**Background**

Builders of gluing and coating machines need an automatic spray gun for two-component adhesives and coatings. It hangs from a machine bracket and opens and closes with every workpiece, all shift. Once the components have mixed they cure, and guns that block during a line stop are the users' main complaint. About 400 guns are needed a year.

The maker is a small spray-equipment firm. It can machine, grind, weld, form sheet and assemble, and buys in castings, mouldings, heat treatment, finishing and standard parts.

**Goals**

- Mixed material cannot cure in the gun's passages, however long the line stops.
- Both liquids shut off if the control air fails.
- The jet adjusts by hand from round to flat fan in at most 5 turns, and the adjuster cannot be blown out.
- The spray rate can be trimmed and locked at the gun. The supplies set the mixing ratio.
- The front comes off for cleaning without tools, and cannot be refitted the wrong way round.
- Nozzles can be changed with the liquid hoses connected.
- A worn liquid seal shows itself outside, cannot foul the control air, and can be tightened without stripping the gun.

**Constraints**

- Mounting: two M5 screws from above, 25 mm apart.
- Hoses: G 1/4 male for both airs; G 1/4 and G 3/8 male for the liquids; all with a 60 degree inner cone.
- Control air: 4.5 to 8 bar, from a valve that vents. The machine also switches the atomizing air.
- Liquids and atomizing air: up to 8 bar. Temperature: up to 80 °C.
- Wetted parts resist solvents and amine hardeners.
- Air use: at most 600 L/min at 4 bar with the widest fan.
- Size: within 220 mm long, 70 mm wide and 95 mm high, hose threads included. Mass: at most 1 kg.

# The design

**Where the two liquids may meet**

The line-stop requirement settles the layout. A static mixer inside the gun gives the best mixing, but it holds mixed material whenever the line stops. I keep the liquids apart right through the gun and let them meet in the spray. Two outlets 10 mm apart lean inward by 12 degrees, so the streams cross 5 / tan 12° = 23.5 mm ahead of their mouths. Each outlet has its own ring of atomizing air.

The gun therefore has two complete liquid lines side by side, each with its own needle, seat and seal.

**Keeping amines off the aluminium**

A body all of stainless steel would resist the liquids, but it would add more than half a kilogram and break the 1 kg limit. The body is 6061-T6 aluminium, nickel plated, and each liquid runs in a 12 mm sleeve of 303 stainless. The liquid nipple reaches through the body and presses a PTFE washer onto a flat on the sleeve, so in normal running the liquid touches no aluminium. Nozzles are 303 and needles hardened 420. The head's metal insert and outlet tubes are 304, because free-cutting 303 brazes poorly. The only wetted rubber is an FFKM ring on each nozzle.

**Opening two needles at 4.5 bar**

The needles are 4 mm thick and 16 mm apart. Each closes a 1.5 mm orifice with a 60 degree cone, and a slim point 3 mm long ahead of the cone meters the flow. Lift is also 3 mm, so the point works over the whole stroke.

A separate piston for each needle looks natural. At 16 mm pitch its bore can be about 14 mm, which gives (154 − 13) mm² × 0.45 MPa = 64 N. The spring at full lift needs 90 N, so that gun would not open fully.

One 30 mm piston lifts both: (707 − 25) mm² × 0.45 MPa = 307 N against 2 × 90 = 180 N. It pushes on a nut locked to each needle. It has 1.5 mm of free travel ahead of its rest position, so each needle finds its own seat.

Two threaded bushings in the rear cap hold the springs and stop the needle nuts. Screwing either one in shortens the lift of both needles, and a lock nut holds the setting. The piston then stops off centre. At 4.5 bar its skirts carry about (307 × 8 − 90 × 16) / 20 = 51 N, and about 146 N at 8 bar. That is why it is 20 mm long.

**Closing without air**

Each spring presses its needle home with 76 N. Liquid at 8 bar pushes back with 0.8 × 10.8 mm² = 9 N, so 67 N stays on the seat. The nozzle seat is the needle's forward stop, so when control air is lost the springs shut both lines, provided they overcome the seals' friction.

**A leak that shows**

A seal buried in a closed body would leak unseen toward the cylinder. I cut a window 25 mm long across the body between the liquid seals and the cylinder. A leak drips out there.

Each needle runs in a PTFE packing with a 90 degree cone, bored 0.02 mm under the needle. PTFE creeps, so a hard O-ring behind it, squeezed from 1.5 to 1.1 mm by a screwed gland, keeps it loaded. An 8 mm open spanner reaches the gland through the window. On the far side a brass seal screw carries the O-ring that holds the control air.

**Air for the drops and the fan**

The outlet tubes are 3.8 mm across in 4.5 mm holes. The two ring gaps total 9.1 mm² and two horn jets of 1.5 mm add 3.5 mm². At about 39 L/min per mm² at 4 bar, that is some 360 L/min for a round jet and 490 L/min for the widest fan.

Fan air branches off through a needle valve on the side. Its spindle goes from shut to its clip in 3 turns. An O-ring round the body's front boss keeps fan air and atomizing air apart, and another seals the head's flange.

**A head that goes on one way**

A knurled ring nut, M45 × 1, clamps the head by hand; the same nut holds the rear cap. A dowel stands 10 mm proud of the front face and enters a hole in the head. With the head upside down, the dowel holds it off. Even if the dowel drops into the 2.5 mm deep air channel there, the head stands 7.5 mm off and the ring only just reaches the spigot's face, so it cannot start.

The head is white acetal, turned and milled, with the stainless insert pressed in up to its own collar, which takes the air's push. With the head off, a 13 mm spanner removes the nozzles from the front while the hoses stay on.

**Making 400 a year**

No casting die or mould pays at this number, so nearly everything is cut from bar.

- **Body:** its spigots and cylinder are turned, then its flats and window milled. The round bar's surface remains as bevels along the top. Every passage is a straight drilling.
- **Nozzles, nuts, nipples and valve housing:** from hexagon bar, with chamfered corners and reliefs behind the male threads.
- **Glands and seal screws:** from round bar with milled hexagons.
- **Needles:** turned, induction-hardened and ground.
- **Packings and washers:** turned from PTFE rod.
- **Outlet tubes:** furnace-brazed into the insert.

O-rings, grooved pins and the spindle's clip are bought.

**Putting it together**

1. Press the dowels into the body. Slide in the sleeves with retaining compound.
2. Before it sets, fit the washers and liquid nipples, which square the sleeves by their flats. Add the air nipples and the fan valve.
3. Through the window, fit packings, hard O-rings, glands and seal screws. Screw in the nozzles from the front.
4. From the rear, fit the piston, the needles with their nuts, the cap and its ring, then springs and bushings. Press each bushing in against about 25 N until its thread catches.
5. Build the head aside, press the contact spring into its insert, fit its two O-rings to the body, and clamp it.
6. Turn each gland 3/8 turn past first touch, then pressure-test every circuit.

**Check against the brief**

- **No curing in the passages:** met while the nozzles' joints and rings hold, since the liquids then meet only outside. Both nozzles stand in one air chamber, so leaks there could mix. Build-up on the face is to be tested, with the machine switching the atomizing air on first and off last.
- **Shut on air failure:** to be tested. If one spring must return the piston alone, liquid pressure and an estimated 40 N of friction would leave a 58 N spring only about 9 N. The 76 N springs leave 76 − 9 − 40 = 27 N. This is still the thinnest margin in the gun, and seal friction has to be measured to confirm it.
- **Opening at 4.5 bar:** 307 N against 180 N leaves 127 N for seal friction; to be tested, with that friction measured.
- **Fan adjustment:** met, 3 of at most 5 turns; the 7 mm clip cannot pass the 5 mm bore.
- **Trim and lock:** met, for both liquids together: 4 turns take the lift from 3 mm to 0. The bushings cannot correct the ratio.
- **Head by hand, one way only:** met for removal by hand and for a head put on upside down. At a quarter turn the dowel meets a horn's air drilling, and might be forced into one of its own 2.5 mm diameter. Both horn drillings are 2 mm to keep it out; that leaves 3.1 mm² to feed each 1.8 mm² jet, and the widest fan has to be tested with them. So does a hard push on the head, because the dowel's rounded end could still wedge into the acetal.
- **Nozzle change with hoses on:** met, from the front, with the supplies shut and relieved.
- **Visible, adjustable seals:** met: 13 mm of bare needle parts gland and seal screw, against a 3 mm stroke, and the gland has about 3 mm of take-up.
- **Mounting and hose threads:** met: two M5 at 25 mm, three G 1/4 and one G 3/8, each with the 60 degree cone.
- **8 bar:** wall stresses are a few MPa; tightness is to be tested.
- **80 °C:** to be tested, because the clamped acetal flange may creep. The acetal also grows about 0.12 mm more than the insert, past its 0.08 mm press fit, so the knurl must hold it.
- **Wetted materials:** steels, PTFE and FFKM are chosen for the duty. The braze filler at the tube roots is wetted too; all are to be tested with the solvents and hardeners. A leak wets the FKM ring behind the packing, which amines attack; renew both together.
- **Air use:** about 490 L/min by calculation, against 600. That takes 0.66 of the ideal flow; at 0.8 it would be 600. To be tested, with thicker outlet tubes if it is over.
- **All-shift duty:** not shown; packings, rings and springs need an endurance run.
- **Size:** met, 191.5 of 220 mm long, about 60 of 70 mm wide with the fan valve open, and 84 of 95 mm high.
- **Mass:** met, about 0.8 kg of 1 kg.

Two weak spots lie outside these targets. The metal insert sits in acetal on rubber seals and would have no path to earth by itself, which matters with flammable solvents. A stainless contact spring, pressed into the insert's back, bears on the body's front boss with about 5 N and earths it through the bracket. It comes off with the head, clear of the nozzle spanner. The resistance from the outlet tubes to the machine's earth has to be measured. Noise is not worked out; it must be measured before release.

design.py (build123d, millimetres) builds the pieces and their assembly, and ends with product, the parts list, where each made piece names the folder of its shop programs. Its other words: bodies: what moves as one, the first standing still; joins: how the copies of a body hold; joints: a tree, each at 0 in the pose drawn; after: joints that move first; holds_by: the pair that keeps a setting, or hand, or load; stops: copies that meet at the end of a range; followers: pushed along until they touch; springs: their two ends; order: each copy with the way it comes from, and how far; show: about six seconds of the product at work; stands: false if it is held, hung or bolted down; mounted: what a wall, door or bench holds; comes_out: pulls right out; yearly: how many are made in a year; spec: the ratings, loads, sizes and flows of such a product. Part 1 of 2:

FILE: design.py
"""Automatic two-component spray gun. It sprays toward -y; y = 0 is the front of the body's block."""
from collections import namedtuple
from math import ceil, cos, radians, sin, tan

from build123d import *


Thread = namedtuple("Thread", "d pitch")
Cut = namedtuple("Cut", "tool d depth pitch angle", defaults=(0, 0, 0))  # one step of a hole

G14, G38 = Thread(13.16, 1.337), Thread(16.66, 1.337)  # ISO 228 G 1/4 and G 3/8
M4, M5 = Thread(4, 0.7), Thread(5, 0.8)
M8, M9, M10, M45 = Thread(8, 0.75), Thread(9, 1), Thread(10, 0.75), Thread(45, 1)
POINT = 140  # of the drills
THROUGH = 0.5  # how far a drill runs past a through hole
BREAK = 0.3  # chamfer on small turned edges
PLAY, PRESS = 0.1, 0.04  # off and on a shaft's diameter


def drill(d, depth):
    return Cut("drill", d, depth, angle=POINT)


def flat(d, depth):
    return Cut("flat", d, depth)


def ream(d, depth, point=POINT):
    return Cut("ream", d, depth, angle=point)


def sink(d, angle=90, depth=0):
    return Cut("sink", d, depth, angle=angle)


def tapped(thread, depth, hole, bottom=flat, lead_in=0.4):
    core = round((thread.d - thread.pitch) * 20) / 20
    return [bottom(core, hole), sink(thread.d + lead_in), Cut("tap", thread.d, depth, thread.pitch)]


def tapped_through(thread, length):
    return tapped(thread, length + 1.5, length + 3, drill)


def relief(thread):
    """Diameter and width of the groove that a male thread runs out into."""
    return round(thread.d - 1.3 * thread.pitch, 1), ceil(round(15 * thread.pitch, 1)) / 10


def stud(thread, tip, shoulder):
    """Outline (diameter, z) of a male thread with its chamfer and relief, in the order of rising z."""
    (root, width), way = relief(thread), 1 if shoulder > tip else -1
    end = shoulder - way * width
    return [(root, tip), (thread.d, tip + way * (thread.d - root) / 2), (thread.d, end), (root, end), (root, shoulder)][::way]


def hexagon(flats, z0, z1, corners=None):
    """Outline of a hexagon whose corners are chamfered at 30 degrees."""
    face, corners = flats - 0.2, corners or flats / cos(radians(30))
    rise = (corners - face) / 2 * tan(radians(30))
    return [(face, z0), (corners, z0 + rise), (corners, z1 - rise), (face, z1)]


def barrel(d, z0, z1, low=BREAK, high=BREAK):
    """Outline of a round with a chamfer at each end."""
    return list(dict.fromkeys([(d - 2 * low, z0), (d, z0 + low), (d, z1 - high), (d - 2 * high, z1)]))


def section(outline):
    points = [(0, outline[0][1]), *((d / 2, z) for d, z in outline), (0, outline[-1][1])]
    return Face(Wire.make_polygon([(r, 0, z) for r, z in dict.fromkeys(points)]))


def turn(outline, mode=Mode.ADD):
    revolve(section(outline), Axis.Z, mode=mode)


def hex_bar(flats):
    """Keeps what lies inside a hexagon bar."""
    with BuildSketch(mode=Mode.PRIVATE) as bar:
        RegularPolygon(flats / 2, 6, major_radius=False)
    extrude(bar.sketch, 50, both=True, mode=Mode.INTERSECT)


def hex_head(flats, z0, z1):
    """Mills a hexagon on a round."""
    with BuildSketch(Plane.XY.offset(z0), mode=Mode.PRIVATE) as waste:
        Circle(flats)
        RegularPolygon(flats / 2, 6, major_radius=False, mode=Mode.SUBTRACT)
    extrude(waste.sketch, z1 - z0, mode=Mode.SUBTRACT)


def mouth(at, out):
    """Where a hole begins, and the way out of it."""
    return Plane(at, z_dir=out)


def low_end(z=0):
    return [mouth((0, 0, z), (0, 0, -1))]


def high_end(z):
    return [mouth((0, 0, z), (0, 0, 1))]


def holes(mouths, cuts):
    for cut in cuts:
        tip = cut.d / 2 / tan(radians(cut.angle / 2)) if cut.angle else 0
        tool = Solid.revolve(section([(0, -cut.depth - tip), (cut.d, -cut.depth), (cut.d, 0.5)]), 360, Axis.Z)
        add([place * tool for place in mouths], mode=Mode.SUBTRACT)


# ---- Stations along the gun
FORE, AFT, UP = (0, -1, 0), (0, 1, 0), (0, 0, 1)
AXIS_HEIGHT = 42.4
NEEDLES_X = (-8, 8)
BLOCK_L, BLOCK_W, BLOCK_TOP, BLOCK_D = 91.5, 40, 27.5, 59
FRONT, REAR, BOSS_FACE = -11, 101, -14.5  # faces of the two spigots, and of the boss that centres the head
WINDOW_FRONT, WINDOW_REAR = 37, 62
WINDOW_TOP, WINDOW_R = 11, 5.5  # an 8 mm open spanner swings 60 degrees and more under the roof
NEEDLE_D, NEEDLE_HOLE = 4, 4.3  # packing, seat and O-rings guide a needle; its holes in metal stay clear of it
NEEDLE_TIP, NEEDLE_SETTING = -23, 112  # from the tip to the needle nut
NUT_FACE = NEEDLE_TIP + NEEDLE_SETTING
LIFT, FREE_TRAVEL = 3, 1.5  # the piston's free travel lets each needle find its seat
NEEDLE_CORD, RING_POCKET = 1.5, flat(6.6, 2)  # pocket for an O-ring 4 x 1.5 round a needle
PIN_D, PIN_L, HEAD_PIN_R, CAP_PIN_R = 2.5, 16, 17.8, 18.5  # grooved dowels that key head and cap
HEAD_PIN_PROUD, CAP_PIN_PROUD = 10, 2.5  # a head put on upside down stands so far off that the ring cannot start
PORT_STUD, PORT_TAP = 9, 12  # G 1/4 studs, set with thread sealant; the tap's lead lies beyond their last thread

# ---- Ring nut, the same at both ends
RING_D, RING_L, RING_CHAMFER, RING_LIP, RING_BORE = 50, 13.5, 1, 2, 40.3
FLANGE_D, FLANGE_L, BARREL_D = 43.5, 4, 40  # of head and cap
RING = barrel(RING_D, 0, RING_L, RING_CHAMFER, RING_CHAMFER)
RING_RELIEF_D, RING_THREAD = M45.d + 0.2, RING_LIP + 2
RING_INSIDE = [(RING_BORE, 0), (RING_BORE, RING_LIP), (RING_RELIEF_D, RING_LIP), (RING_RELIEF_D, RING_THREAD),
               (M45.d, RING_THREAD), (M45.d, RING_L - BREAK), (M45.d + 2 * BREAK, RING_L)]
KNURL_STARTS, KNURL_ROWS, KNURL_DEPTH = 120, 12, 0.35


def knurled_drum():
    """Rows of four-sided teeth between right- and left-hand grooves at 30 degrees."""
    def corner(k, row):
        in_groove = (k + row) % 2 == 0
        return Vector(RING_D / 2 - KNURL_DEPTH * in_groove, 0, RING_L * row / KNURL_ROWS).rotate(Axis.Z, 180 * k / KNURL_STARTS)

    round_it = range(2 * KNURL_STARTS)
    flanks = [(corner(k, row), corner(k + across, row), corner(k, row + along)) for row in range(KNURL_ROWS + 1) for k in round_it if (k + row) % 2
              for across in (-1, 1) for along in (-1, 1) if 0 <= row + along <= KNURL_ROWS]
    ends = [[corner(k, row) for k in round_it] for row in (0, KNURL_ROWS)]
    return Solid(Shell([Face(Wire.make_polygon(corners)) for corners in flanks + ends]))


def make_ring_nut():
    with BuildPart() as ring:
        add(knurled_drum())
        turn(barrel(RING_D + 2, 0, RING_L, RING_CHAMFER + 1, RING_CHAMFER + 1), Mode.INTERSECT)
        turn(RING_INSIDE, Mode.SUBTRACT)
    return ring.part


# ---- Piston, z rearward: a web between two skirts, which guide it when one bushing stops it off centre
CYLINDER_D, PISTON_PLAY, PISTON_L, PISTON_WEB, HOLLOW_D = 30, 0.06, 20, (8, 14), 27
PISTON_FRONT = NUT_FACE - PISTON_WEB[1]
PISTON_GROOVE_D, PISTON_GROOVE = 25.6, (9.5, 12.8)  # squeezes an O-ring 25 x 2.5 by 12 %
PISTON = [*barrel(CYLINDER_D - PISTON_PLAY, 0, PISTON_GROOVE[0], high=0), *barrel(PISTON_GROOVE_D, *PISTON_GROOVE, 0, 0),
          *barrel(CYLINDER_D - PISTON_PLAY, PISTON_GROOVE[1], PISTON_L, low=0)]
FRONT_HOLLOW, REAR_HOLLOW = [flat(HOLLOW_D, PISTON_WEB[0])], [flat(HOLLOW_D, PISTON_L - PISTON_WEB[1])]
PISTON_HOLES = [mouth((x, 0, PISTON_WEB[1]), (0, 0, 1)) for x in NEEDLES_X], [RING_POCKET, drill(NEEDLE_HOLE, PISTON_WEB[1] - PISTON_WEB[0] + THROUGH)]


def make_piston():
    with BuildPart() as piston:
        turn(PISTON)
        holes(low_end(), FRONT_HOLLOW)
        holes(high_end(PISTON_L), REAR_HOLLOW)
        holes(*PISTON_HOLES)
    return piston.part


# ---- Gland and seal screw: hollow screws round the needle for an 8 mm spanner, z from the nose
SCREW_AF, SCREW_CORNERS, SCREW_HEX = 8, 9, 4
GLAND_NOSE, GLAND_L = 3.3, 17
SEAL_STUD, SEAL_COLLAR_D, SEAL_SCREW_L = 8, 12, 13.5
SEAL_LIP = flat(5.5, 1 + RING_POCKET.depth)  # the seal screw carries its O-ring behind this low lip, and the air presses it the other way
SEAL_GROOVE = SEAL_LIP.depth - RING_POCKET.depth, SEAL_LIP.depth


def screw_head(end):
    return [(SCREW_CORNERS, end - SCREW_HEX), *hexagon(SCREW_AF, end - SCREW_HEX, end, SCREW_CORNERS)[2:]]


GLAND = [*barrel(relief(M9)[0], 0, GLAND_NOSE, 0.1, 0), *stud(M9, GLAND_NOSE, GLAND_L - SCREW_HEX), *screw_head(GLAND_L)]
SEAL_SCREW = [*stud(M10, 0, SEAL_STUD), *barrel(SEAL_COLLAR_D, SEAL_STUD, SEAL_SCREW_L - SCREW_HEX, low=0), *screw_head(SEAL_SCREW_L)]
GLAND_BORE, SEAL_SCREW_BORE = [drill(NEEDLE_HOLE, GLAND_L + THROUGH)], [SEAL_LIP, drill(NEEDLE_HOLE, SEAL_SCREW_L + THROUGH)]


def make_gland():
    with BuildPart() as gland:
        turn(GLAND)
        hex_head(SCREW_AF, GLAND_L - SCREW_HEX, GLAND_L)
        holes(low_end(), GLAND_BORE)
    return gland.part


def make_seal_screw():
    with BuildPart() as screw:
        turn(SEAL_SCREW)
        hex_head(SCREW_AF, SEAL_SCREW_L - SCREW_HEX, SEAL_SCREW_L)
        holes(low_end(), SEAL_SCREW_BORE)
        turn(barrel(RING_POCKET.d, *SEAL_GROOVE, 0, 0), Mode.SUBTRACT)
    return screw.part


# ---- Packing and inlet seal, of PTFE against the solvents
SEAT_D, PRESSER_D, PASSAGE_D = 8, 7.6, 4  # the presser is the end of a nipple, which bears on the inlet seal
PACKING_L, PACKING_CONE, CUSHION = 4, 1.75, 0.75 * NEEDLE_CORD  # on the dry side a hard O-ring, squeezed by the gland, keeps the packing's cone wedged as it creeps
PACKING = barrel(SEAT_D - PLAY, 0, PACKING_L, PACKING_CONE, 0)
PACKING_GRIP = 0.02  # the bore is so much under the needle, and seals on it from the start
PACKING_BORE = [ream(NEEDLE_D - PACKING_GRIP, PACKING_L + 2 * THROUGH)]
INLET_SEAL_T, INLET_SQUEEZE = 1.5, 0.3
INLET_SEAL, INLET_SEAL_BORE = barrel(SEAT_D - PLAY, 0, INLET_SEAL_T, 0, 0), [drill(PASSAGE_D, INLET_SEAL_T + THROUGH)]


def bush(outline, bore):
    with BuildPart() as seal:
        turn(outline)
        holes(low_end(), bore)
    return seal.part


def make_packing():
    return bush(PACKING, PACKING_BORE)


def make_inlet_seal():
    return bush(INLET_SEAL, INLET_SEAL_BORE)


# ---- Liquid sleeve, z from its front face: keeps the liquid off the aluminium. It slides onto a ledge in the body,
# and its nipple squares it by the flat before the retaining compound sets
INLET_Y, INLET_SPLAY, INLET_FACE = 11.5, 7, 22.5  # the face lies so far from the needle
SLEEVE_D, SLEEVE_PLAY, SLEEVE_L, SLEEVE_FLAT = 12, 0.04, 50, 4.5
SLEEVE_PORT_Z = INLET_Y - BOSS_FACE
SLEEVE = barrel(SLEEVE_D - SLEEVE_PLAY, 0, SLEEVE_L, 0.2, 0.6)
SLEEVE_CONE_D = 10  # the 90 degree seat on which the nozzle seals
PACKING_DEPTH, GLAND_TAP = 10.5, 9.5  # the thread leaves the gland about 3 mm to take up
SLEEVE_FRONT = [*tapped(M9, 12, 13.5, lead_in=SLEEVE_CONE_D - M9.d), drill(6, SLEEVE_PORT_Z + 4)]
PACKING_SEAT = PACKING_DEPTH + PACKING_L - PACKING_CONE - PLAY / 2
SLEEVE_REAR = [*tapped(M9, GLAND_TAP, PACKING_SEAT), sink(SEAT_D, depth=PACKING_SEAT), drill(NEEDLE_HOLE, 21)]
SLEEVE_PORT = [mouth((0, -SLEEVE_FLAT, SLEEVE_PORT_Z), (0, -1, 0))], [drill(PASSAGE_D, 3)]


def make_sleeve():
    with BuildPart() as sleeve:
        turn(SLEEVE)
        holes(low_end(), SLEEVE_FRONT)
        holes(high_end(SLEEVE_L), SLEEVE_REAR)
        with Locations((0, -SLEEVE_FLAT, SLEEVE_PORT_Z)):  # seat of the inlet seal
            Box(SLEEVE_D, SLEEVE_D, SEAT_D, align=(Align.CENTER, Align.MAX, Align.CENTER), mode=Mode.SUBTRACT)
        holes(*SLEEVE_PORT)
    return sleeve.part


# ---- Needle, z from its tip, with its nuts and spring: a slim point meters the flow, and a 60 degree cone shuts it
ORIFICE, TIP_D, TIP_L, SEAT_ANGLE, STEM_D, STEM_L, TAIL_D, NEEDLE_L = 1.5, 0.6, 3, 60, 2.5, 17, 3, 144
NEEDLE_THREAD = NEEDLE_SETTING + 0.5, NEEDLE_SETTING + 10


def seat_cone(d):
    """How far behind the tip the seat's cone has this diameter."""
    return TIP_L + (d - ORIFICE + PLAY) / 2 / tan(radians(SEAT_ANGLE / 2))


NEEDLE_POINT = [(TIP_D, 0), (ORIFICE - PLAY, TIP_L), (STEM_D, seat_cone(STEM_D)), (STEM_D, STEM_L), (NEEDLE_D, STEM_L + 3)]
NEEDLE = [*NEEDLE_POINT, (NEEDLE_D, NEEDLE_THREAD[1]), *barrel(TAIL_D, NEEDLE_THREAD[1] + 0.5, NEEDLE_L, low=0)]
NUT_AF, NUT_L, JAM_AF, JAM_L = 9, 5.5, 6, 2.5
NEEDLE_NUT, JAM_NUT = hexagon(NUT_AF, 0, NUT_L), hexagon(JAM_AF, 0, JAM_L)
NUT_RECESS = flat(4.5, 1.5)
NUT_BORE, JAM_BORE = [NUT_RECESS, *tapped_through(M4, NUT_L)], tapped_through(M4, JAM_L)
SPRING_D, SPRING_WIRE, SPRING_COILS, SPRING_FREE, SPRING_L = 6.6, 1.2, 29, 64, 47.5  # the needle's thread centres it on the jam nut's face
SPRING_SEAT = NUT_FACE + NUT_L + JAM_L  # each spring gives 76 N shut and 90 N open; the piston 307 N at 4.5 bar


def make_needle():
    with BuildPart() as needle:
        turn(NEEDLE)
    return needle.part


def make_needle_nut():
    with BuildPart() as nut:
        turn(NEEDLE_NUT)
        hex_bar(NUT_AF)
        holes(low_end(), NUT_BORE)
    return nut.part


def make_jam_nut():
    with BuildPart() as nut:
        turn(JAM_NUT)
        hex_bar(JAM_AF)
        holes(low_end(), JAM_BORE)
    return nut.part


def coil(d, wire, length):
    """A spring, drawn as a tube."""
    with BuildPart() as spring:
        with BuildSketch():
            Circle(d / 2)
            Circle(d / 2 - wire, mode=Mode.SUBTRACT)
        extrude(amount=length)
    return spring.part


def make_spring():
    return coil(SPRING_D, SPRING_WIRE, SPRING_L)


# ---- Nozzle, z forward from the sleeve's face; a cone behind the hexagon beds into the sleeve on a narrow band
NOZZLE_AF, NOZZLE_STUD, NOZZLE_CONE, NOZZLE_HEX, NOZZLE_TIP = 13, 9.5, (-0.3, 0.5), 4, 9.5
NOZZLE_BORE_D, SEAT_MOUTH = 4.5, 3.5  # the seat is countersunk last, to the needle's own cone
SOCKET_D, SPOUT_GROOVE_D, SPOUT_GROOVE = 7, 4.6, (6.8, 8.8)  # the head seal, an O-ring 4.5 x 1.5, stays on the spout and seals in the insert's socket at any depth
SPOUT_D = SOCKET_D - 2 * PLAY
NOZZLE = [*stud(M9, -NOZZLE_STUD, NOZZLE_CONE[0]), *((SLEEVE_CONE_D + 2 * z, z) for z in NOZZLE_CONE), *hexagon(NOZZLE_AF, NOZZLE_CONE[1], NOZZLE_HEX, corners=14),
          *barrel(SPOUT_D, NOZZLE_HEX, SPOUT_GROOVE[0], 0, 0), *barrel(SPOUT_GROOVE_D, *SPOUT_GROOVE, 0, 0), *barrel(SPOUT_D, SPOUT_GROOVE[1], NOZZLE_TIP, 0, 0.2)]
SEAT_DEPTH = NOZZLE_STUD + BOSS_FACE - NEEDLE_TIP - seat_cone(SEAT_MOUTH)
NOZZLE_BORE = [drill(NOZZLE_BORE_D, SEAT_DEPTH - (NOZZLE_BORE_D - SEAT_MOUTH) / 2 / tan(radians(POINT / 2))),
               drill(ORIFICE, NOZZLE_STUD + NOZZLE_TIP + THROUGH), sink(SEAT_MOUTH, SEAT_ANGLE, SEAT_DEPTH)]


def make_nozzle():
    with BuildPart() as nozzle:
        turn(NOZZLE)
        hex_bar(NOZZLE_AF)
        holes(low_end(-NOZZLE_STUD), NOZZLE_BORE)
    return nozzle.part


# ---- Head insert and outlet tubes, z forward from the insert's back
INSERT_D, INSERT_L, INSERT_BACK, COLLAR_D, COLLAR_L = 21, 20, -20, 27, 6
DISH_D, TOE_IN, OUTLET_X = 19.5, 12, 5
DISH_Z = INSERT_L - DISH_D / 2 * tan(radians(TOE_IN))
INSERT = [*barrel(COLLAR_D - PLAY, 0, COLLAR_L), *barrel(INSERT_D + 2 * PRESS, COLLAR_L, INSERT_L, low=0)]  # the collar takes the air's push and seals
INSERT_KNURL = COLLAR_L + 4, COLLAR_L + 8  # a diamond knurl, drawn smooth, holds it in the warm acetal
TUBE_D, TUBE_SEAT_D, TUBE_BORE_D, TUBE_L, AIR_RING_D, AIR_RING_L = 3.8, 4, 1.8, 13, 4.5, 7  # the ring gaps pass 360 L/min at 4 bar
OUTLETS = [mouth((side * OUTLET_X, 0, DISH_Z + OUTLET_X * tan(radians(TOE_IN))), (-side * sin(radians(TOE_IN)), 0, cos(radians(TOE_IN)))) for side in (-1, 1)]
OUTLET_CUTS = [flat(AIR_RING_D, AIR_RING_L), ream(TUBE_SEAT_D, TUBE_L, point=0), drill(TUBE_BORE_D, 17.5)]
GALLERY_D, GALLERY = 10, (12.5, 15.5)  # the recess in the air hole that feeds both ring gaps
INSERT_AIR = flat(6.3, GALLERY[1] + 0.5)
INSERT_SEATS = [mouth((x, 0, 0), (0, 0, -1)) for x in NEEDLES_X], [ream(SOCKET_D, 4.5, point=0), sink(SOCKET_D + 0.9, 60)]  # sockets for the spouts
KEY_D, KEY_L, KEY_PROUD = 2, 18, 0.3  # the key pin lies half in the insert, half in the head, and ends in a blind hole in the collar
INSERT_KEY = [mouth((0, -INSERT_D / 2, INSERT_L), (0, 0, 1))], [drill(KEY_D, KEY_L - KEY_PROUD)]
# The contact spring earths the insert: its closed end coils grip a pocket, and 5 open coils, 2 mm compressed, press on the boss with 5 N
CONTACT_D, CONTACT_WIRE, CONTACT_R, CONTACT_POCKET = 3, 0.4, 7, 2
CONTACT_L = BOSS_FACE - INSERT_BACK + CONTACT_POCKET
CONTACT_SEAT = [mouth((0, -CONTACT_R, 0), (0, 0, -1))], [flat(CONTACT_D, CONTACT_POCKET)]
WAIST_D, WAIST = 3, (TUBE_L - AIR_RING_L, TUBE_L - 2.5)  # lets the air all round the tube
TUBE = [(TUBE_SEAT_D - 0.4, 0), *barrel(TUBE_SEAT_D - PLAY / 2, 0.7, WAIST[0], 0, 0), *barrel(WAIST_D, *WAIST, 0, 0),
        *barrel(TUBE_D, WAIST[1], TUBE_L, 0, 0.1)]  # furnace-brazed in its seat
TUBE_BORE = [drill(TUBE_BORE_D, TUBE_L + THROUGH), sink(TUBE_BORE_D + 0.3)]


def make_insert():
    with BuildPart() as insert:
        turn(INSERT)
        turn([(0, DISH_Z), (DISH_D, INSERT_L)], Mode.SUBTRACT)
        holes(low_end(), [INSERT_AIR])
        turn(barrel(GALLERY_D, *GALLERY, 0, 0), Mode.SUBTRACT)
        holes(OUTLETS, OUTLET_CUTS)
        holes(*INSERT_SEATS)
        holes(*INSERT_KEY)
        holes(*CONTACT_SEAT)
    return insert.part


def make_outlet_tube():
    with BuildPart() as tube:
        turn(TUBE)
        holes(high_end(TUBE_L), TUBE_BORE)
    return tube.part


def make_contact_spring():
    return coil(CONTACT_D + PRESS, CONTACT_WIRE, CONTACT_L)


# ---- Air head, z forward from its back, y up
SHOULDER_Z, NOSE_Z, HORN_Z = 18, 28.5, 33.5
NOSE_D, NOSE_FOOT_R, HORN_W, HORN_ROOT_R, HORN_CHAMFER = 27, 1, 7, 4, 0.5
HORN_INSIDE = [(22, NOSE_Z), (28, HORN_Z)]
CHAMBER_D, CHAMBER_L = 31, 8.2  # with a lead-in for the O-ring on the boss
COLLAR_SEAT = FRONT - INSERT_BACK + COLLAR_L
HEAD = [*barrel(FLANGE_D, 0, FLANGE_L), *barrel(BARREL_D, FLANGE_L, HORN_Z, low=0)]
HEAD_INSIDE = [(CHAMBER_D + 2 * BREAK, 0), (CHAMBER_D, 0.8), (CHAMBER_D, CHAMBER_L), (COLLAR_D, CHAMBER_L), (COLLAR_D, COLLAR_SEAT),
               (INSERT_D + 2 * BREAK, COLLAR_SEAT), (INSERT_D, COLLAR_SEAT + BREAK), (INSERT_D, NOSE_Z), *HORN_INSIDE]
FAN_R, FAN_W, FAN_DEPTH = 17.7, 2.5, 2.5  # the channel that leads fan air to both horns

HORN_FEED_D = 2  # narrower than the dowel, which meets a horn's drilling when the head is a quarter turn out
HORN_FEEDS = [mouth((side * FAN_R, 0, FAN_DEPTH), (0, 0, -1)) for side in (-1, 1)], [drill(HORN_FEED_D, 26)]
JET_X, JET_ANGLE, JET_D = 12.5, 40, 1.5  # the horn jets add 130 L/min at 4 bar
HORN_JETS = ([mouth((side * JET_X, 0, (NOSE_Z + HORN_Z) / 2), (-side * cos(radians(JET_ANGLE)), 0, sin(radians(JET_ANGLE)))) for side in (-1, 1)],
             [drill(JET_D, (FAN_R - JET_X) / cos(radians(JET_ANGLE)))])
PIN_HOLE = PIN_D + 2 * PLAY
HEAD_PIN = [mouth((0, -HEAD_PIN_R, 0), (0, 0, -1))], [drill(PIN_HOLE, HEAD_PIN_PROUD + 0.3), sink(3.6)]
HEAD_KEY = [mouth((0, -INSERT_D / 2, NOSE_Z), (0, 0, 1))], [drill(KEY_D, NOSE_Z - COLLAR_SEAT + THROUGH)]


def nose_outline():
    with BuildSketch() as nose:
        Circle(NOSE_D / 2)
        Rectangle(2 * BARREL_D, HORN_W)
        fillet(nose.vertices().filter_by(lambda v: abs(v.X) < NOSE_D / 2 and abs(v.Y) > 1), HORN_ROOT_R)
    return nose.sketch

def make_air_head():
    with BuildPart() as waste:  # all that lies beside the nose and the horns
        with BuildSketch(Plane.XY.offset(SHOULDER_Z)):
            Rectangle(1.5 * BARREL_D, 1.5 * BARREL_D)
            add(nose_outline(), mode=Mode.SUBTRACT)
        extrude(amount=HORN_Z)
        fillet(waste.edges().group_by(Axis.Z)[0].filter_by(lambda e: e.distance_to((0, 0, SHOULDER_Z)) < BARREL_D / 2), NOSE_FOOT_R)
        with BuildSketch(Plane.YZ):  # the nose's face, and the horns' flanks with their chamfers
            side, top = HORN_W / 2, HORN_Z - HORN_CHAMFER
            Polygon((side, NOSE_Z), (NOSE_D, NOSE_Z), (NOSE_D, HORN_Z + 1), (side - HORN_CHAMFER - 1, HORN_Z + 1), (side, top), align=None)
            mirror(about=Plane.YZ)
        extrude(amount=BARREL_D, both=True)
    with BuildPart() as head:
        turn(HEAD)
        turn(HEAD_INSIDE, Mode.SUBTRACT)
        add(waste.part, mode=Mode.SUBTRACT)
        with BuildSketch():
            SlotArc(Edge.make_circle(FAN_R, start_angle=0, end_angle=180), FAN_W)
        extrude(amount=FAN_DEPTH, mode=Mode.SUBTRACT)
        for feature in (HORN_FEEDS, HORN_JETS, HEAD_PIN, HEAD_KEY):
            holes(*feature)
    return head.part


# ---- Rear cap, z rearward from its seat, with spring bushings and lock nuts
CAP_L, SPIGOT_L = 8.5, REAR - PISTON_FRONT - PISTON_L - LIFT  # the spigot stops the piston all round
CAP = [*barrel(CYLINDER_D - PLAY, -SPIGOT_L, 0, high=0), *barrel(FLANGE_D, 0, FLANGE_L), *barrel(BARREL_D, FLANGE_L, CAP_L, 0, 0.5)]
CAP_THREADS = [mouth((x, 0, CAP_L), (0, 0, 1)) for x in NEEDLES_X], tapped_through(M10, SPIGOT_L + CAP_L)
VENT_R = 9  # the room behind the piston breathes here
CAP_VENT = [mouth((0, VENT_R, CAP_L), (0, 0, 1))], [drill(2, SPIGOT_L + CAP_L + THROUGH)]
CAP_PIN = [mouth((0, CAP_PIN_R, 0), (0, 0, -1))], [drill(PIN_HOLE, CAP_PIN_PROUD + 0.3)]
BUSHING_NOSE = NUT_FACE + NUT_L + LIFT  # stops the needle nut, and with it the piston: both needles lift alike, and the supplies set the mix
BUSHING_THREAD, BUSHING_GRIP, BUSHING_L, GRIP_D = (0.5, 22.5), 39, 49.5, 11
BUSHING = [*barrel(9, 0, BUSHING_THREAD[0], 0.1, 0), (M10.d, BUSHING_THREAD[0] + 0.5), (M10.d, BUSHING_GRIP), *barrel(GRIP_D, BUSHING_GRIP, BUSHING_L, 0.5, 0.5)]
BUSHING_BORE = [flat(7.2, SPRING_SEAT + SPRING_L - BUSHING_NOSE)]
LOCK_AF, LOCK_L = 13, 5.5
LOCK_NUT, LOCK_BORE = hexagon(LOCK_AF, 0, LOCK_L), tapped_through(M10, LOCK_L)


def make_cap():
    with BuildPart() as cap:
        turn(CAP)
        for feature in (CAP_THREADS, CAP_VENT, CAP_PIN):
            holes(*feature)
    return cap.part


def make_bushing():
    with BuildPart() as bushing:
        turn(BUSHING)  # the grip's straight knurl is drawn smooth
        holes(low_end(), BUSHING_BORE)
    return bushing.part


def make_lock_nut():
    with BuildPart() as nut:
        turn(LOCK_NUT)
        hex_bar(LOCK_AF)
        holes(low_end(), LOCK_BORE)
    return nut.part


# ---- Fan valve: housing (z outward from its seat) and spindle (z from its tip). Their fine threads engage about half a diameter.
VALVE_Y, VALVE_Z, VALVE_SEAT_X, VALVE_SEAT_D = 17.5, 14, 8, 3
VALVE_AF, VALVE_STUD, VALVE_HEX, VALVE_L, VALVE_BORE = 11, 6.5, 4, 7, 5
TURNS_IN, TURNS_OUT = 2, 1  # from the setting drawn to the seat, and to the clip
HOUSING = [*stud(M10, -VALVE_STUD, 0), *hexagon(VALVE_AF, 0, VALVE_HEX), *barrel(10, VALVE_HEX, VALVE_L, 0, 0.5)]
HOUSING_BORE = [*tapped(M8, 6.7, 8), ream(VALVE_BORE, VALVE_STUD + VALVE_L + THROUGH), sink(VALVE_BORE + 0.5, 60, depth=8)]  # with a lead-in for the O-ring
SPINDLE_TIP = 1  # stands so far through the seat when shut
SPINDLE_X = VALVE_SEAT_X - SPINDLE_TIP + TURNS_IN * M8.pitch
SPINDLE_D, CLIP_D, CLIP_T = VALVE_BORE - PLAY, 3.2, 0.6  # groove for a clip DIN 6799 3.2
CLIP_Z = BLOCK_W / 2 - VALVE_STUD - SPINDLE_X - TURNS_OUT * M8.pitch - CLIP_T
CLIP_GROOVE = CLIP_Z - 0.05, CLIP_Z + CLIP_T
STEM_GROOVE_D, STEM_GROOVE = 3.3, (7.5, 8.9)  # for an O-ring 3.2 x 1
SPINDLE_THREAD, KNOB_Z, KNOB_L, KNOB_D = 14.5, 21.5, 4.5, 14
FLUTES, FLUTE_D, FLUTE_DEPTH = 40, 1, 0.25  # the knob's straight knurl has round grooves
FLUTE_AT = (KNOB_D + FLUTE_D) / 2 - FLUTE_DEPTH
SPINDLE = [(VALVE_SEAT_D - SPINDLE_TIP, 0), (SPINDLE_D, SPINDLE_D - VALVE_SEAT_D + SPINDLE_TIP), (SPINDLE_D, CLIP_GROOVE[0]),
           *barrel(CLIP_D, *CLIP_GROOVE, 0, 0), *barrel(SPINDLE_D, CLIP_GROOVE[1], STEM_GROOVE[0], 0, 0), *barrel(STEM_GROOVE_D, *STEM_GROOVE, 0, 0),
           *barrel(SPINDLE_D, STEM_GROOVE[1], SPINDLE_THREAD, 0, 0), *stud(M8, SPINDLE_THREAD, KNOB_Z), *barrel(KNOB_D, KNOB_Z, KNOB_Z + KNOB_L)]


def make_valve_housing():
    with BuildPart() as housing:
        turn(HOUSING)
        hex_bar(VALVE_AF)
        holes(high_end(VALVE_L), HOUSING_BORE)
    return housing.part


def make_valve_spindle():
    with BuildPart() as spindle:
        turn(SPINDLE)
        with BuildSketch(Plane.XY.offset(KNOB_Z)):
            with PolarLocations(FLUTE_AT, FLUTES):
                Circle(FLUTE_D / 2)
        extrude(amount=KNOB_L, mode=Mode.SUBTRACT)
    return spindle.part


# ---- Nipples: ISO 228 threads with a 60 degree cone for the hose's union; z outward from the body
AIR_AF, AIR_HEX, AIR_L = 15, 5, 14
AIR_NIPPLE = [*stud(G14, -PORT_STUD, 0), *hexagon(AIR_AF, 0, AIR_HEX), *stud(G14, AIR_L, AIR_HEX)]
AIR_BORE = [drill(7.5, PORT_STUD + AIR_L + THROUGH), sink(10.5, 60)]
LIQUID_AF, LIQUID_HEX, LIQUID_L = 17, 9, 19
LIQUID_NOSE = SLEEVE_FLAT + INLET_SEAL_T - INLET_SQUEEZE - INLET_FACE  # squeezes the inlet seal by a fifth when the hexagon is tight on the body
LIQUID_PLACE = INLET_FACE + INLET_SQUEEZE  # drawn before that last quarter turn
LIQUID_STEM = [*barrel(PRESSER_D, LIQUID_NOSE, -PORT_STUD, 0.1, 0), *stud(G14, -PORT_STUD, 0), *hexagon(LIQUID_AF, 0, LIQUID_HEX)]
SMALL_NIPPLE, LARGE_NIPPLE = (LIQUID_STEM + stud(thread, LIQUID_L, LIQUID_HEX) for thread in (G14, G38))
LIQUID_BORE = [drill(PASSAGE_D, 12)]
SMALL_BORE, LARGE_BORE = [drill(7.5, 24), sink(10.5, 60)], [drill(7.5, 24), sink(14, 60)]


def make_air_nipple():
    with BuildPart() as nipple:
        turn(AIR_NIPPLE)
        hex_bar(AIR_AF)
        holes(high_end(AIR_L), AIR_BORE)
    return nipple.part


def liquid_nipple(outline, bore):
    with BuildPart() as nipple:
        turn(outline)
        hex_bar(LIQUID_AF)
        holes(low_end(LIQUID_NOSE), LIQUID_BORE)
        holes(high_end(LIQUID_L), bore)
    return nipple.part


def make_small_nipple():
    return liquid_nipple(SMALL_NIPPLE, SMALL_BORE)


def make_large_nipple():
    return liquid_nipple(LARGE_NIPPLE, LARGE_BORE)


# ---- Body, on the gun's own axes
CYLINDER_STOP, CYLINDER_FLOOR = PISTON_FRONT - FREE_TRAVEL, 71
BOSS_GROOVE_D, BOSS_GROOVE = 29.4, (FRONT - 2.4, FRONT - 1)  # an O-ring 29 x 1 parts the atomizing air from the fan air
BOSS = [*barrel(CHAMBER_D - PLAY, BOSS_FACE, BOSS_GROOVE[0], 0.5, 0), *barrel(BOSS_GROOVE_D, *BOSS_GROOVE, 0, 0), *barrel(CHAMBER_D - PLAY, BOSS_GROOVE[1], FRONT, 0, 0)]
BODY = [*BOSS, *stud(M45, FRONT, 0), *barrel(BLOCK_D, 0, BLOCK_L, 0.5, 0.5), *stud(M45, REAR, BLOCK_L)]
CYLINDER = [(HOLLOW_D, CYLINDER_FLOOR), (HOLLOW_D, CYLINDER_STOP), (CYLINDER_D, CYLINDER_STOP), (CYLINDER_D, REAR - 1.5), (CYLINDER_D + 1, REAR)]
TOP_CHAMFER = 0.7  # on the top's front edge
BELLY_R, BELLY_FRONT, BELLY_SLOPE = 24.5, -14, 20  # the round underside of the cylinder rises toward the window
SCOOP_AT, SCOOP_R = (43, -24), 14
NIPPLES_Y, MOUNT_PITCH = (VALVE_Y, 76.5), 25
AIR_Z, FAN_X = 10, (FAN_R**2 - VALVE_Z**2) ** 0.5
INLETS = [mouth((x + side * INLET_FACE * sin(radians(INLET_SPLAY)), INLET_Y, -INLET_FACE * cos(radians(INLET_SPLAY))),
                (side * sin(radians(INLET_SPLAY)), 0, -cos(radians(INLET_SPLAY)))) for side, x in zip((-1, 1), NEEDLES_X)]
INLET_CUTS = [*tapped(G14, PORT_TAP, 14.5), flat(SEAT_D, 19)]
# The installer's valves switch both airs: atomizing air on first, and off last.
AIR_PORTS = [mouth((0, y, BLOCK_TOP), UP) for y in NIPPLES_Y], tapped(G14, PORT_TAP, 16, lead_in=0)  # the rear one opens into the cylinder
MOUNTS = [mouth((0, (sum(NIPPLES_Y) + side * MOUNT_PITCH) / 2, BLOCK_TOP), UP) for side in (-1, 1)], tapped(M5, 10, 13, drill)
VALVE_PORT = [mouth((BLOCK_W / 2, VALVE_Y, VALVE_Z), (1, 0, 0))], [*tapped(M10, 8, BLOCK_W / 2 - VALVE_SEAT_X, lead_in=0), drill(VALVE_SEAT_D, 18.5)]
# The drillings and seats inside
FACE_GROOVE_R, FACE_GROOVE_W, FACE_GROOVE_DEPTH = 20.4, 1.5, 0.8  # under the head; an O-ring 38 x 1 stays stretched on its inner wall
AIR_DROP = AIR_PORTS[0][:1], [drill(8, BLOCK_TOP - AIR_Z + 2)]
AIR_MAIN = [mouth((0, BOSS_FACE, AIR_Z), FORE)], [drill(6, VALVE_Y - BOSS_FACE)]
FAN_MAIN = [mouth((FAN_X, FRONT, VALVE_Z), FORE)], [drill(2.8, VALVE_Y - FRONT - 2)]
SLEEVE_SEATS = ([mouth((x, BOSS_FACE, 0), FORE) for x in NEEDLES_X],  # the gland passes through the ledge that stops the sleeve
                [drill(M9.d + 0.5, WINDOW_FRONT - BOSS_FACE + THROUGH), ream(SLEEVE_D, SLEEVE_L, point=0), sink(SLEEVE_D + BREAK)])
SCREW_SEATS = ([mouth((x, CYLINDER_FLOOR, 0), AFT) for x in NEEDLES_X],  # tapped through from the cylinder; the screws enter from the window
               [cut for cut in tapped_through(M10, CYLINDER_FLOOR - WINDOW_REAR) if cut.tool != "sink"])
FRONT_PIN = [mouth((0, FRONT, -HEAD_PIN_R), FORE)], [drill(PIN_D, PIN_L - HEAD_PIN_PROUD)]
REAR_PIN = [mouth((0, REAR, CAP_PIN_R), AFT)], [drill(PIN_D, PIN_L - CAP_PIN_PROUD)]


def window_outline():
    """The window, its scoop and the slope under the cylinder, as (y, z)."""
    with BuildSketch() as window:
        drop = 25
        Polygon((WINDOW_FRONT, WINDOW_TOP), (WINDOW_FRONT, BELLY_FRONT - drop), (WINDOW_REAR + drop / tan(radians(BELLY_SLOPE)), BELLY_FRONT - drop),
                (WINDOW_REAR, BELLY_FRONT), (WINDOW_REAR, WINDOW_TOP), align=None)
        fillet(window.vertices().group_by(Axis.Y)[-1], WINDOW_R)
        with Locations(SCOOP_AT):
            Circle(SCOOP_R)
    return window.sketch


def make_body():
    with BuildPart() as blank:
        turn(BODY)
        turn(CYLINDER, Mode.SUBTRACT)
    with BuildPart() as body:
        add(blank.part, rotation=(-90, 0, 0))
        with BuildSketch(Plane.XZ):  # top and sides
            Circle(BLOCK_D)
            with Locations((0, BLOCK_TOP)):
                Rectangle(BLOCK_W, BLOCK_D, align=(Align.CENTER, Align.MAX), mode=Mode.SUBTRACT)
        extrude(amount=-BLOCK_L, mode=Mode.SUBTRACT)
        with Locations(*(inlet.location for inlet in INLETS)):  # a face square to each inlet
            Box(2 * WINDOW_FRONT, 2 * WINDOW_FRONT, 10, align=(Align.CENTER, Align.CENTER, Align.MIN), mode=Mode.SUBTRACT)
        with BuildSketch(Plane.XZ.offset(-WINDOW_REAR)):  # belly
            Rectangle(BLOCK_D, BLOCK_D, align=(Align.CENTER, Align.MAX))
            Circle(BELLY_R, mode=Mode.SUBTRACT)
        extrude(amount=WINDOW_REAR - BLOCK_L, mode=Mode.SUBTRACT)
        with BuildSketch(Plane.YZ):
            add(window_outline())
            with Locations((0, BLOCK_TOP)):
                RegularPolygon(TOP_CHAMFER, 4)
        extrude(amount=BLOCK_W, both=True, mode=Mode.SUBTRACT)
        with BuildSketch(Plane.XZ.offset(-FRONT)):
            Circle(FACE_GROOVE_R + FACE_GROOVE_W / 2)
            Circle(FACE_GROOVE_R - FACE_GROOVE_W / 2, mode=Mode.SUBTRACT)
        extrude(amount=-FACE_GROOVE_DEPTH, mode=Mode.SUBTRACT)
        holes(INLETS, INLET_CUTS)
        for feature in (AIR_PORTS, MOUNTS, VALVE_PORT, AIR_DROP, AIR_MAIN, FAN_MAIN, SLEEVE_SEATS, SCREW_SEATS, FRONT_PIN, REAR_PIN):
            holes(*feature)
    return body.part


# ---- Bought parts
def make_o_ring(bore, cord):
    """The two rings under the head are given the bore that they are stretched to."""
    with BuildPart() as ring:
        Torus((bore + cord) / 2, cord / 2)
    return ring.part


def make_grooved_pin(d, length):
    with BuildPart() as pin:
        turn([*barrel(d + PRESS, 0, 4, 0.2, 0), *barrel(d, 4.5, length, 0, 0)])
        fillet(pin.edges().sort_by(Axis.Z)[-1], KEY_PROUD)
    return pin.part


def make_clip():
    with BuildPart() as clip:
        with BuildSketch():  # without the reliefs between its three lugs
            Circle(3.5)
            Circle(CLIP_D / 2, mode=Mode.SUBTRACT)
            Rectangle(4, 2.7, align=(Align.MIN, Align.CENTER), mode=Mode.SUBTRACT)
        extrude(amount=CLIP_T)
    return clip.part


# ---- Places
GUN = Pos(0, 0, AXIS_HEIGHT)


def forward(y, x=0):
    return GUN * Pos(x, y, 0) * Rot(90, 0, 0)


def rearward(y, x=0):
    return GUN * Pos(x, y, 0) * Rot(-90, 0, 180)


def sideways(x):
    return GUN * Pos(x, VALVE_Y, VALVE_Z) * Rot(0, 90, 0)


def on_inlet(x, out=LIQUID_PLACE):
    """On an inlet's axis, so far out from its needle."""
    return GUN * Pos(x, INLET_Y, 0) * Rot(0, 180 - (INLET_SPLAY if x > 0 else -INLET_SPLAY), 0) * Pos(0, 0, out)


def at(x, y, z=0):
    return [x, y, z + AXIS_HEIGHT]


if __name__ == "__main__":
    ring, sleeve, nozzle, needle, tube = make_ring_nut(), make_sleeve(), make_nozzle(), make_needle(), make_outlet_tube()
    head_seal, inlet_seal, packing, gland, seal_screw = make_o_ring(4.5, 1.5), make_inlet_seal(), make_packing(), make_gland(), make_seal_screw()
    nut, jam_nut, spring, bushing, lock_nut = make_needle_nut(), make_jam_nut(), make_spring(), make_bushing(), make_lock_nut()
    air_nipple, needle_ring, dowel = make_air_nipple(), make_o_ring(NEEDLE_D, NEEDLE_CORD), make_grooved_pin(PIN_D, PIN_L)
    packing_back = BOSS_FACE + SLEEVE_L - PACKING_DEPTH
    rings_y = WINDOW_REAR + SEAL_STUD - sum(SEAL_GROOVE) / 2, NUT_FACE - RING_POCKET.depth / 2
    assembly = Compound(children=[
        GUN * make_body(),  # Body-1
        *[rearward(BOSS_FACE, x) * Rot(0, 0, -side * INLET_SPLAY) * sleeve for side, x in zip((-1, 1), NEEDLES_X)],  # Sleeve
        Pos(0, 0, -HEAD_PIN_R) * forward(FRONT - HEAD_PIN_PROUD + PIN_L) * dowel,  # Dowel-1
        Pos(0, 0, CAP_PIN_R) * rearward(REAR + CAP_PIN_PROUD - PIN_L) * dowel,  # Dowel-2
        rearward(FRONT - FLANGE_L - RING_LIP) * ring,  # Ring nut-1
        forward(REAR + FLANGE_L + RING_LIP) * ring,  # Ring nut-2
        forward(FRONT + FACE_GROOVE_DEPTH / 2) * make_o_ring(2 * FACE_GROOVE_R - FACE_GROOVE_W, 1),  # Head O-ring-1
        forward(sum(BOSS_GROOVE) / 2) * make_o_ring(BOSS_GROOVE_D, 1),  # Boss O-ring-1
        forward(FRONT) * make_air_head(),  # Air head-1
        forward(INSERT_BACK) * make_insert(),  # Insert-1
        *[forward(INSERT_BACK) * outlet.offset(-TUBE_L).location * tube for outlet in OUTLETS],  # Outlet tube
        forward(INSERT_BACK) * Pos(0, -INSERT_D / 2, INSERT_L + KEY_PROUD - KEY_L) * make_grooved_pin(KEY_D, KEY_L),  # Key pin-1
        forward(BOSS_FACE) * Pos(0, -CONTACT_R, 0) * make_contact_spring(),  # Contact spring-1
        *[forward(BOSS_FACE - sum(SPOUT_GROOVE) / 2, x) * head_seal for x in NEEDLES_X],  # Head seal
        *[forward(BOSS_FACE, x) * Rot(0, 0, 30) * nozzle for x in NEEDLES_X],  # Nozzle
        *[rearward(packing_back - PACKING_L, x) * packing for x in NEEDLES_X],  # Packing
        *[rearward(packing_back + CUSHION / 2, x) * needle_ring for x in NEEDLES_X],  # Packing O-ring
        *[rearward(packing_back + CUSHION, x) * gland for x in NEEDLES_X],  # Gland
        *[forward(WINDOW_REAR + SEAL_STUD, x) * seal_screw for x in NEEDLES_X],  # Seal screw
        *[rearward(y, x) * needle_ring for y in rings_y for x in NEEDLES_X],  # Needle O-ring
        rearward(PISTON_FRONT) * make_piston(),  # Piston-1
        rearward(PISTON_FRONT + sum(PISTON_GROOVE) / 2) * make_o_ring(25, 2.5),  # Piston O-ring-1
        *[rearward(NEEDLE_TIP, x) * needle for x in NEEDLES_X],  # Needle
        *[rearward(NUT_FACE, x) * nut for x in NEEDLES_X],  # Needle nut
        *[rearward(NUT_FACE + NUT_L, x) * jam_nut for x in NEEDLES_X],  # Jam nut
        *[rearward(SPRING_SEAT, x) * spring for x in NEEDLES_X],  # Spring
        rearward(REAR) * make_cap(),  # Cap-1
        *[rearward(BUSHING_NOSE, x) * bushing for x in NEEDLES_X],  # Bushing
        *[forward(REAR + CAP_L + LOCK_L, x) * Rot(0, 0, 30) * lock_nut for x in NEEDLES_X],  # Lock nut

        sideways(BLOCK_W / 2) * Rot(0, 0, 30) * make_valve_housing(),  # Valve housing-1
        sideways(SPINDLE_X) * make_valve_spindle(),  # Valve spindle-1
        sideways(SPINDLE_X + sum(STEM_GROOVE) / 2) * make_o_ring(3.2, 1),  # Valve O-ring-1
        sideways(SPINDLE_X + CLIP_Z) * make_clip(),  # Clip-1
        *[GUN * Pos(0, y, BLOCK_TOP) * Rot(0, 0, -10) * air_nipple for y in NIPPLES_Y],  # Air nipple
        *[on_inlet(x, SLEEVE_FLAT) * inlet_seal for x in NEEDLES_X],  # Inlet seal
        on_inlet(NEEDLES_X[0]) * make_large_nipple(),  # Large nipple-1
        on_inlet(NEEDLES_X[1]) * Rot(0, 0, 15) * make_small_nipple(),  # Small nipple-1
    ])

# ---- The product
ALUMINIUM, BRASS = "aluminium 6061-T6", "brass C360"
STAINLESS, BRAZING_STAINLESS, HARD_STAINLESS = "stainless steel 303", "stainless steel 304", "stainless steel 420"


def threaded(thread, z0, z1, male=True, axis=Vector(UP)):
    return {"male": male, "d": thread.d, "pitch": thread.pitch, "from": list(axis * z0), "to": list(axis * z1)}


def taps(mouths, cuts):
    return [{"male": False, "d": cut.d, "pitch": cut.pitch, "from": list(m.origin), "to": list(m.offset(-cut.depth).origin)}
            for m in mouths for cut in cuts if cut.tool == "tap"]


def made(folder, material, finish, *threads):
    return {"folder": folder, "material": material, "finish": finish, "threads": list(threads)}


def pair(name):
    return [f"{name}-1", f"{name}-2"]


def put(copies, way, travel):
    return {"put": copies, "from": list(way), "travel": travel}


def by_window(copies, y):
    return {"put": copies, "path": [[0, y, 0], [0, 0, -40]]}


SIDES = list(enumerate(NEEDLES_X, 1))
TRIM = 360 * LIFT / M10.pitch  # a bushing screwed in so far leaves its needle no lift
TRIM_OUT = 360 * (NEEDLE_TIP + NEEDLE_L - BUSHING_NOSE) / M10.pitch  # backed out, it eases its spring, leaves the cap and comes off the needle
LOCK_OUT = 360 * (BUSHING_NOSE + BUSHING_THREAD[1] - REAR - CAP_L - LOCK_L) / M10.pitch  # the thread's run-out stops a lock nut, and is not drawn
RING_OFF = HEAD_PIN_PROUD  # the front ring has left its thread, and the head leaves its dowel
product = {
    "name": "Automatic two-component spray gun",
    "yearly": 400,
    "pieces": {
        "Body": made("body", ALUMINIUM, "nickel", threaded(M45, FRONT, 0, axis=Vector(AFT)), threaded(M45, BLOCK_L, REAR, axis=Vector(AFT)),
                     *taps(INLETS, INLET_CUTS), *taps(*AIR_PORTS), *taps(*MOUNTS), *taps(*VALVE_PORT), *taps(*SCREW_SEATS)),
        "Sleeve": made("sleeve", STAINLESS, "stainless steel", *taps(low_end(), SLEEVE_FRONT), *taps(high_end(SLEEVE_L), SLEEVE_REAR)),
        "Ring nut": made("ring_nut", ALUMINIUM, "anodised aluminium", threaded(M45, RING_THREAD, RING_L, False)),
        "Air head": made("air_head", "acetal (POM)", "white plastic"),
        "Insert": made("insert", BRAZING_STAINLESS, "stainless steel"),
        "Outlet tube": made("outlet_tube", BRAZING_STAINLESS, "stainless steel"),
        "Nozzle": made("nozzle", STAINLESS, "stainless steel", threaded(M9, -NOZZLE_STUD, NOZZLE_CONE[0])),
        "Packing": made("packing", "PTFE", "white plastic"),
        "Gland": made("gland", STAINLESS, "stainless steel", threaded(M9, GLAND_NOSE, GLAND_L - SCREW_HEX)),
        "Seal screw": made("seal_screw", BRASS, "nickel", threaded(M10, 0, SEAL_STUD)),
        "Piston": made("piston", BRASS, "brass"),
        "Needle": made("needle", HARD_STAINLESS, "stainless steel", threaded(M4, *NEEDLE_THREAD)),
        "Needle nut": made("needle_nut", BRASS, "brass", threaded(M4, NUT_RECESS.depth, NUT_L, False)),
        "Jam nut": made("jam_nut", BRASS, "brass", threaded(M4, 0, JAM_L, False)),
        "Spring": made("spring", "spring steel", "steel"),
        "Contact spring": made("contact_spring", "stainless steel 304", "stainless steel"),
        "Cap": made("cap", ALUMINIUM, "nickel", *taps(*CAP_THREADS)),
        "Bushing": made("bushing", BRASS, "nickel", threaded(M10, *BUSHING_THREAD)),
        "Lock nut": made("lock_nut", BRASS, "nickel", threaded(M10, 0, LOCK_L, False)),
        "Valve housing": made("valve_housing", BRASS, "nickel", threaded(M10, -VALVE_STUD, 0), *taps(high_end(VALVE_L), HOUSING_BORE)),
        "Valve spindle": made("valve_spindle", BRASS, "nickel", threaded(M8, SPINDLE_THREAD, KNOB_Z)),
        "Air nipple": made("air_nipple", BRASS, "nickel", threaded(G14, -PORT_STUD, 0), threaded(G14, AIR_HEX, AIR_L)),
        "Inlet seal": made("inlet_seal", "PTFE", "white plastic"),
        "Small nipple": made("small_nipple", STAINLESS, "stainless steel", threaded(G14, -PORT_STUD, 0), threaded(G14, LIQUID_HEX, LIQUID_L)),
        "Large nipple": made("large_nipple", STAINLESS, "stainless steel", threaded(G14, -PORT_STUD, 0), threaded(G38, LIQUID_HEX, LIQUID_L)),
        "Dowel": {"bought": "grooved pin ISO 8741 2.5 x 16", "material": "stainless steel A2", "finish": "stainless steel", "grams": 0.6},
        "Key pin": {"bought": "grooved pin ISO 8740 2 x 18", "material": "stainless steel A2", "finish": "stainless steel", "grams": 0.4},
        "Clip": {"bought": "DIN6799 3.2", "material": "stainless steel A2", "finish": "stainless steel"},
        "Head seal": {"bought": "ORING 4.5x1.5", "material": "rubber FFKM"},  # the only rubber that the liquids touch
        "Needle O-ring": {"bought": "ORING 4x1.5", "material": "rubber FKM"},
        "Packing O-ring": {"bought": "ORING 4x1.5", "material": "rubber FKM 90 Shore A"},  # the packing's spring; the other rings are 75 Shore A
        "Piston O-ring": {"bought": "ORING 25x2.5", "material": "rubber FKM"},
        "Head O-ring": {"bought": "ORING 38x1", "material": "rubber FKM"},
        "Boss O-ring": {"bought": "ORING 29x1", "material": "rubber FKM"},
        "Valve O-ring": {"bought": "ORING 3.2x1", "material": "rubber FKM"},
    },
    "bodies": {
        "frame": ["Body-1"],
        "piston": ["Piston-1", "Piston O-ring-1", "Needle O-ring-3", "Needle O-ring-4"],
        "knob": ["Valve spindle-1", "Valve O-ring-1", "Clip-1"],
        "ring": ["Ring nut-1"],
        "head": ["Air head-1", "Insert-1", "Key pin-1", "Contact spring-1", *pair("Outlet tube")],
        **{f"needle {n}": [f"Needle-{n}", f"Needle nut-{n}", f"Jam nut-{n}"] for n, x in SIDES},
        **{f"bushing {n}": [f"Bushing-{n}"] for n, x in SIDES},
        **{f"lock nut {n}": [f"Lock nut-{n}"] for n, x in SIDES},
    },
    "joins": [*[[copy, "Body-1", "press"] for copy in pair("Dowel")], *[[copy, "Insert-1", "braze"] for copy in pair("Outlet tube")],
              ["Insert-1", "Air head-1", "press"], ["Key pin-1", "Insert-1", "press"], ["Contact spring-1", "Insert-1", "press"],
              *[[copy, "Body-1", "glue"] for copy in (*pair("Sleeve"), *pair("Seal screw"), *pair("Air nipple"), "Small nipple-1", "Large nipple-1",
                                                      "Valve housing-1")]],  # glue: anaerobic compound, which seals and locks the sleeves and these threads
    "joints": [
        {"name": "piston", "type": "slide", "on": "frame", "moves": "piston", "at": at(0, NUT_FACE), "axis": AFT, "range": [-FREE_TRAVEL, LIFT], "holds_by": "load"},
        *[{"name": f"needle {n}", "type": "slide", "on": "frame", "moves": f"needle {n}", "at": at(x, WINDOW_REAR), "axis": AFT, "range": [0, LIFT]} for n, x in SIDES],
        {"name": "fan", "type": "screw", "on": "frame", "moves": "knob", "at": at(BLOCK_W / 2, VALVE_Y, VALVE_Z), "axis": [1, 0, 0], "pitch": M8.pitch,
         "range": [-360 * TURNS_IN, 360 * TURNS_OUT], "holds_by": ["Valve O-ring-1", "Valve housing-1"]},
        *[{"name": f"trim {n}", "type": "screw", "on": "frame", "moves": f"bushing {n}", "at": at(x, REAR), "axis": AFT, "pitch": M10.pitch,
           "range": [-TRIM, TRIM_OUT], "comes_out": True, "after": {f"lock {n}": TRIM}, "holds_by": [f"Lock nut-{n}", "Cap-1"]} for n, x in SIDES],
        *[{"name": f"lock {n}", "type": "screw", "on": f"bushing {n}", "moves": f"lock nut {n}", "at": at(x, REAR + CAP_L), "axis": AFT, "pitch": M10.pitch,
           "range": [0, LOCK_OUT]} for n, x in SIDES],
        {"name": "ring", "type": "screw", "on": "frame", "moves": "ring", "at": at(0, FRONT), "axis": FORE, "pitch": M45.pitch,
         "range": [0, 360 * RING_OFF / M45.pitch], "comes_out": True, "holds_by": ["Ring nut-1", "Air head-1"]},
        {"name": "head", "type": "slide", "on": "frame", "moves": "head", "at": at(0, FRONT), "axis": FORE,
         "range": [0, RING_OFF], "comes_out": True, "after": {"ring": 360 * RING_OFF / M45.pitch}, "holds_by": ["Ring nut-1", "Air head-1"]},
    ],
    "followers": [{"joint": f"needle {n}", "between": [f"Needle nut-{n}", "Piston-1"], "toward": -1} for n, x in SIDES],
    "stops": [
        {"joint": "piston", "at": -FREE_TRAVEL, "between": ["Piston-1", "Body-1"]},
        {"joint": "piston", "at": LIFT, "between": ["Piston-1", "Cap-1"]},
        *[{"joint": f"needle {n}", "at": 0, "between": [f"Needle-{n}", f"Nozzle-{n}"]} for n, x in SIDES],
        *[{"joint": f"needle {n}", "at": LIFT, "between": [f"Needle nut-{n}", f"Bushing-{n}"]} for n, x in SIDES],
        {"joint": "fan", "at": -360 * TURNS_IN, "between": ["Valve spindle-1", "Body-1"]},
        {"joint": "fan", "at": 360 * TURNS_OUT, "between": ["Clip-1", "Valve housing-1"]},
        *[{"joint": f"trim {n}", "at": -TRIM, "between": [f"Bushing-{n}", f"Needle nut-{n}"]} for n, x in SIDES],
        *[{"joint": f"lock {n}", "at": 0, "between": [f"Lock nut-{n}", "Cap-1"]} for n, x in SIDES],
        {"joint": "ring", "at": 0, "between": ["Ring nut-1", "Air head-1"]},
        {"joint": "head", "at": 0, "between": ["Air head-1", "Body-1"]},
    ],
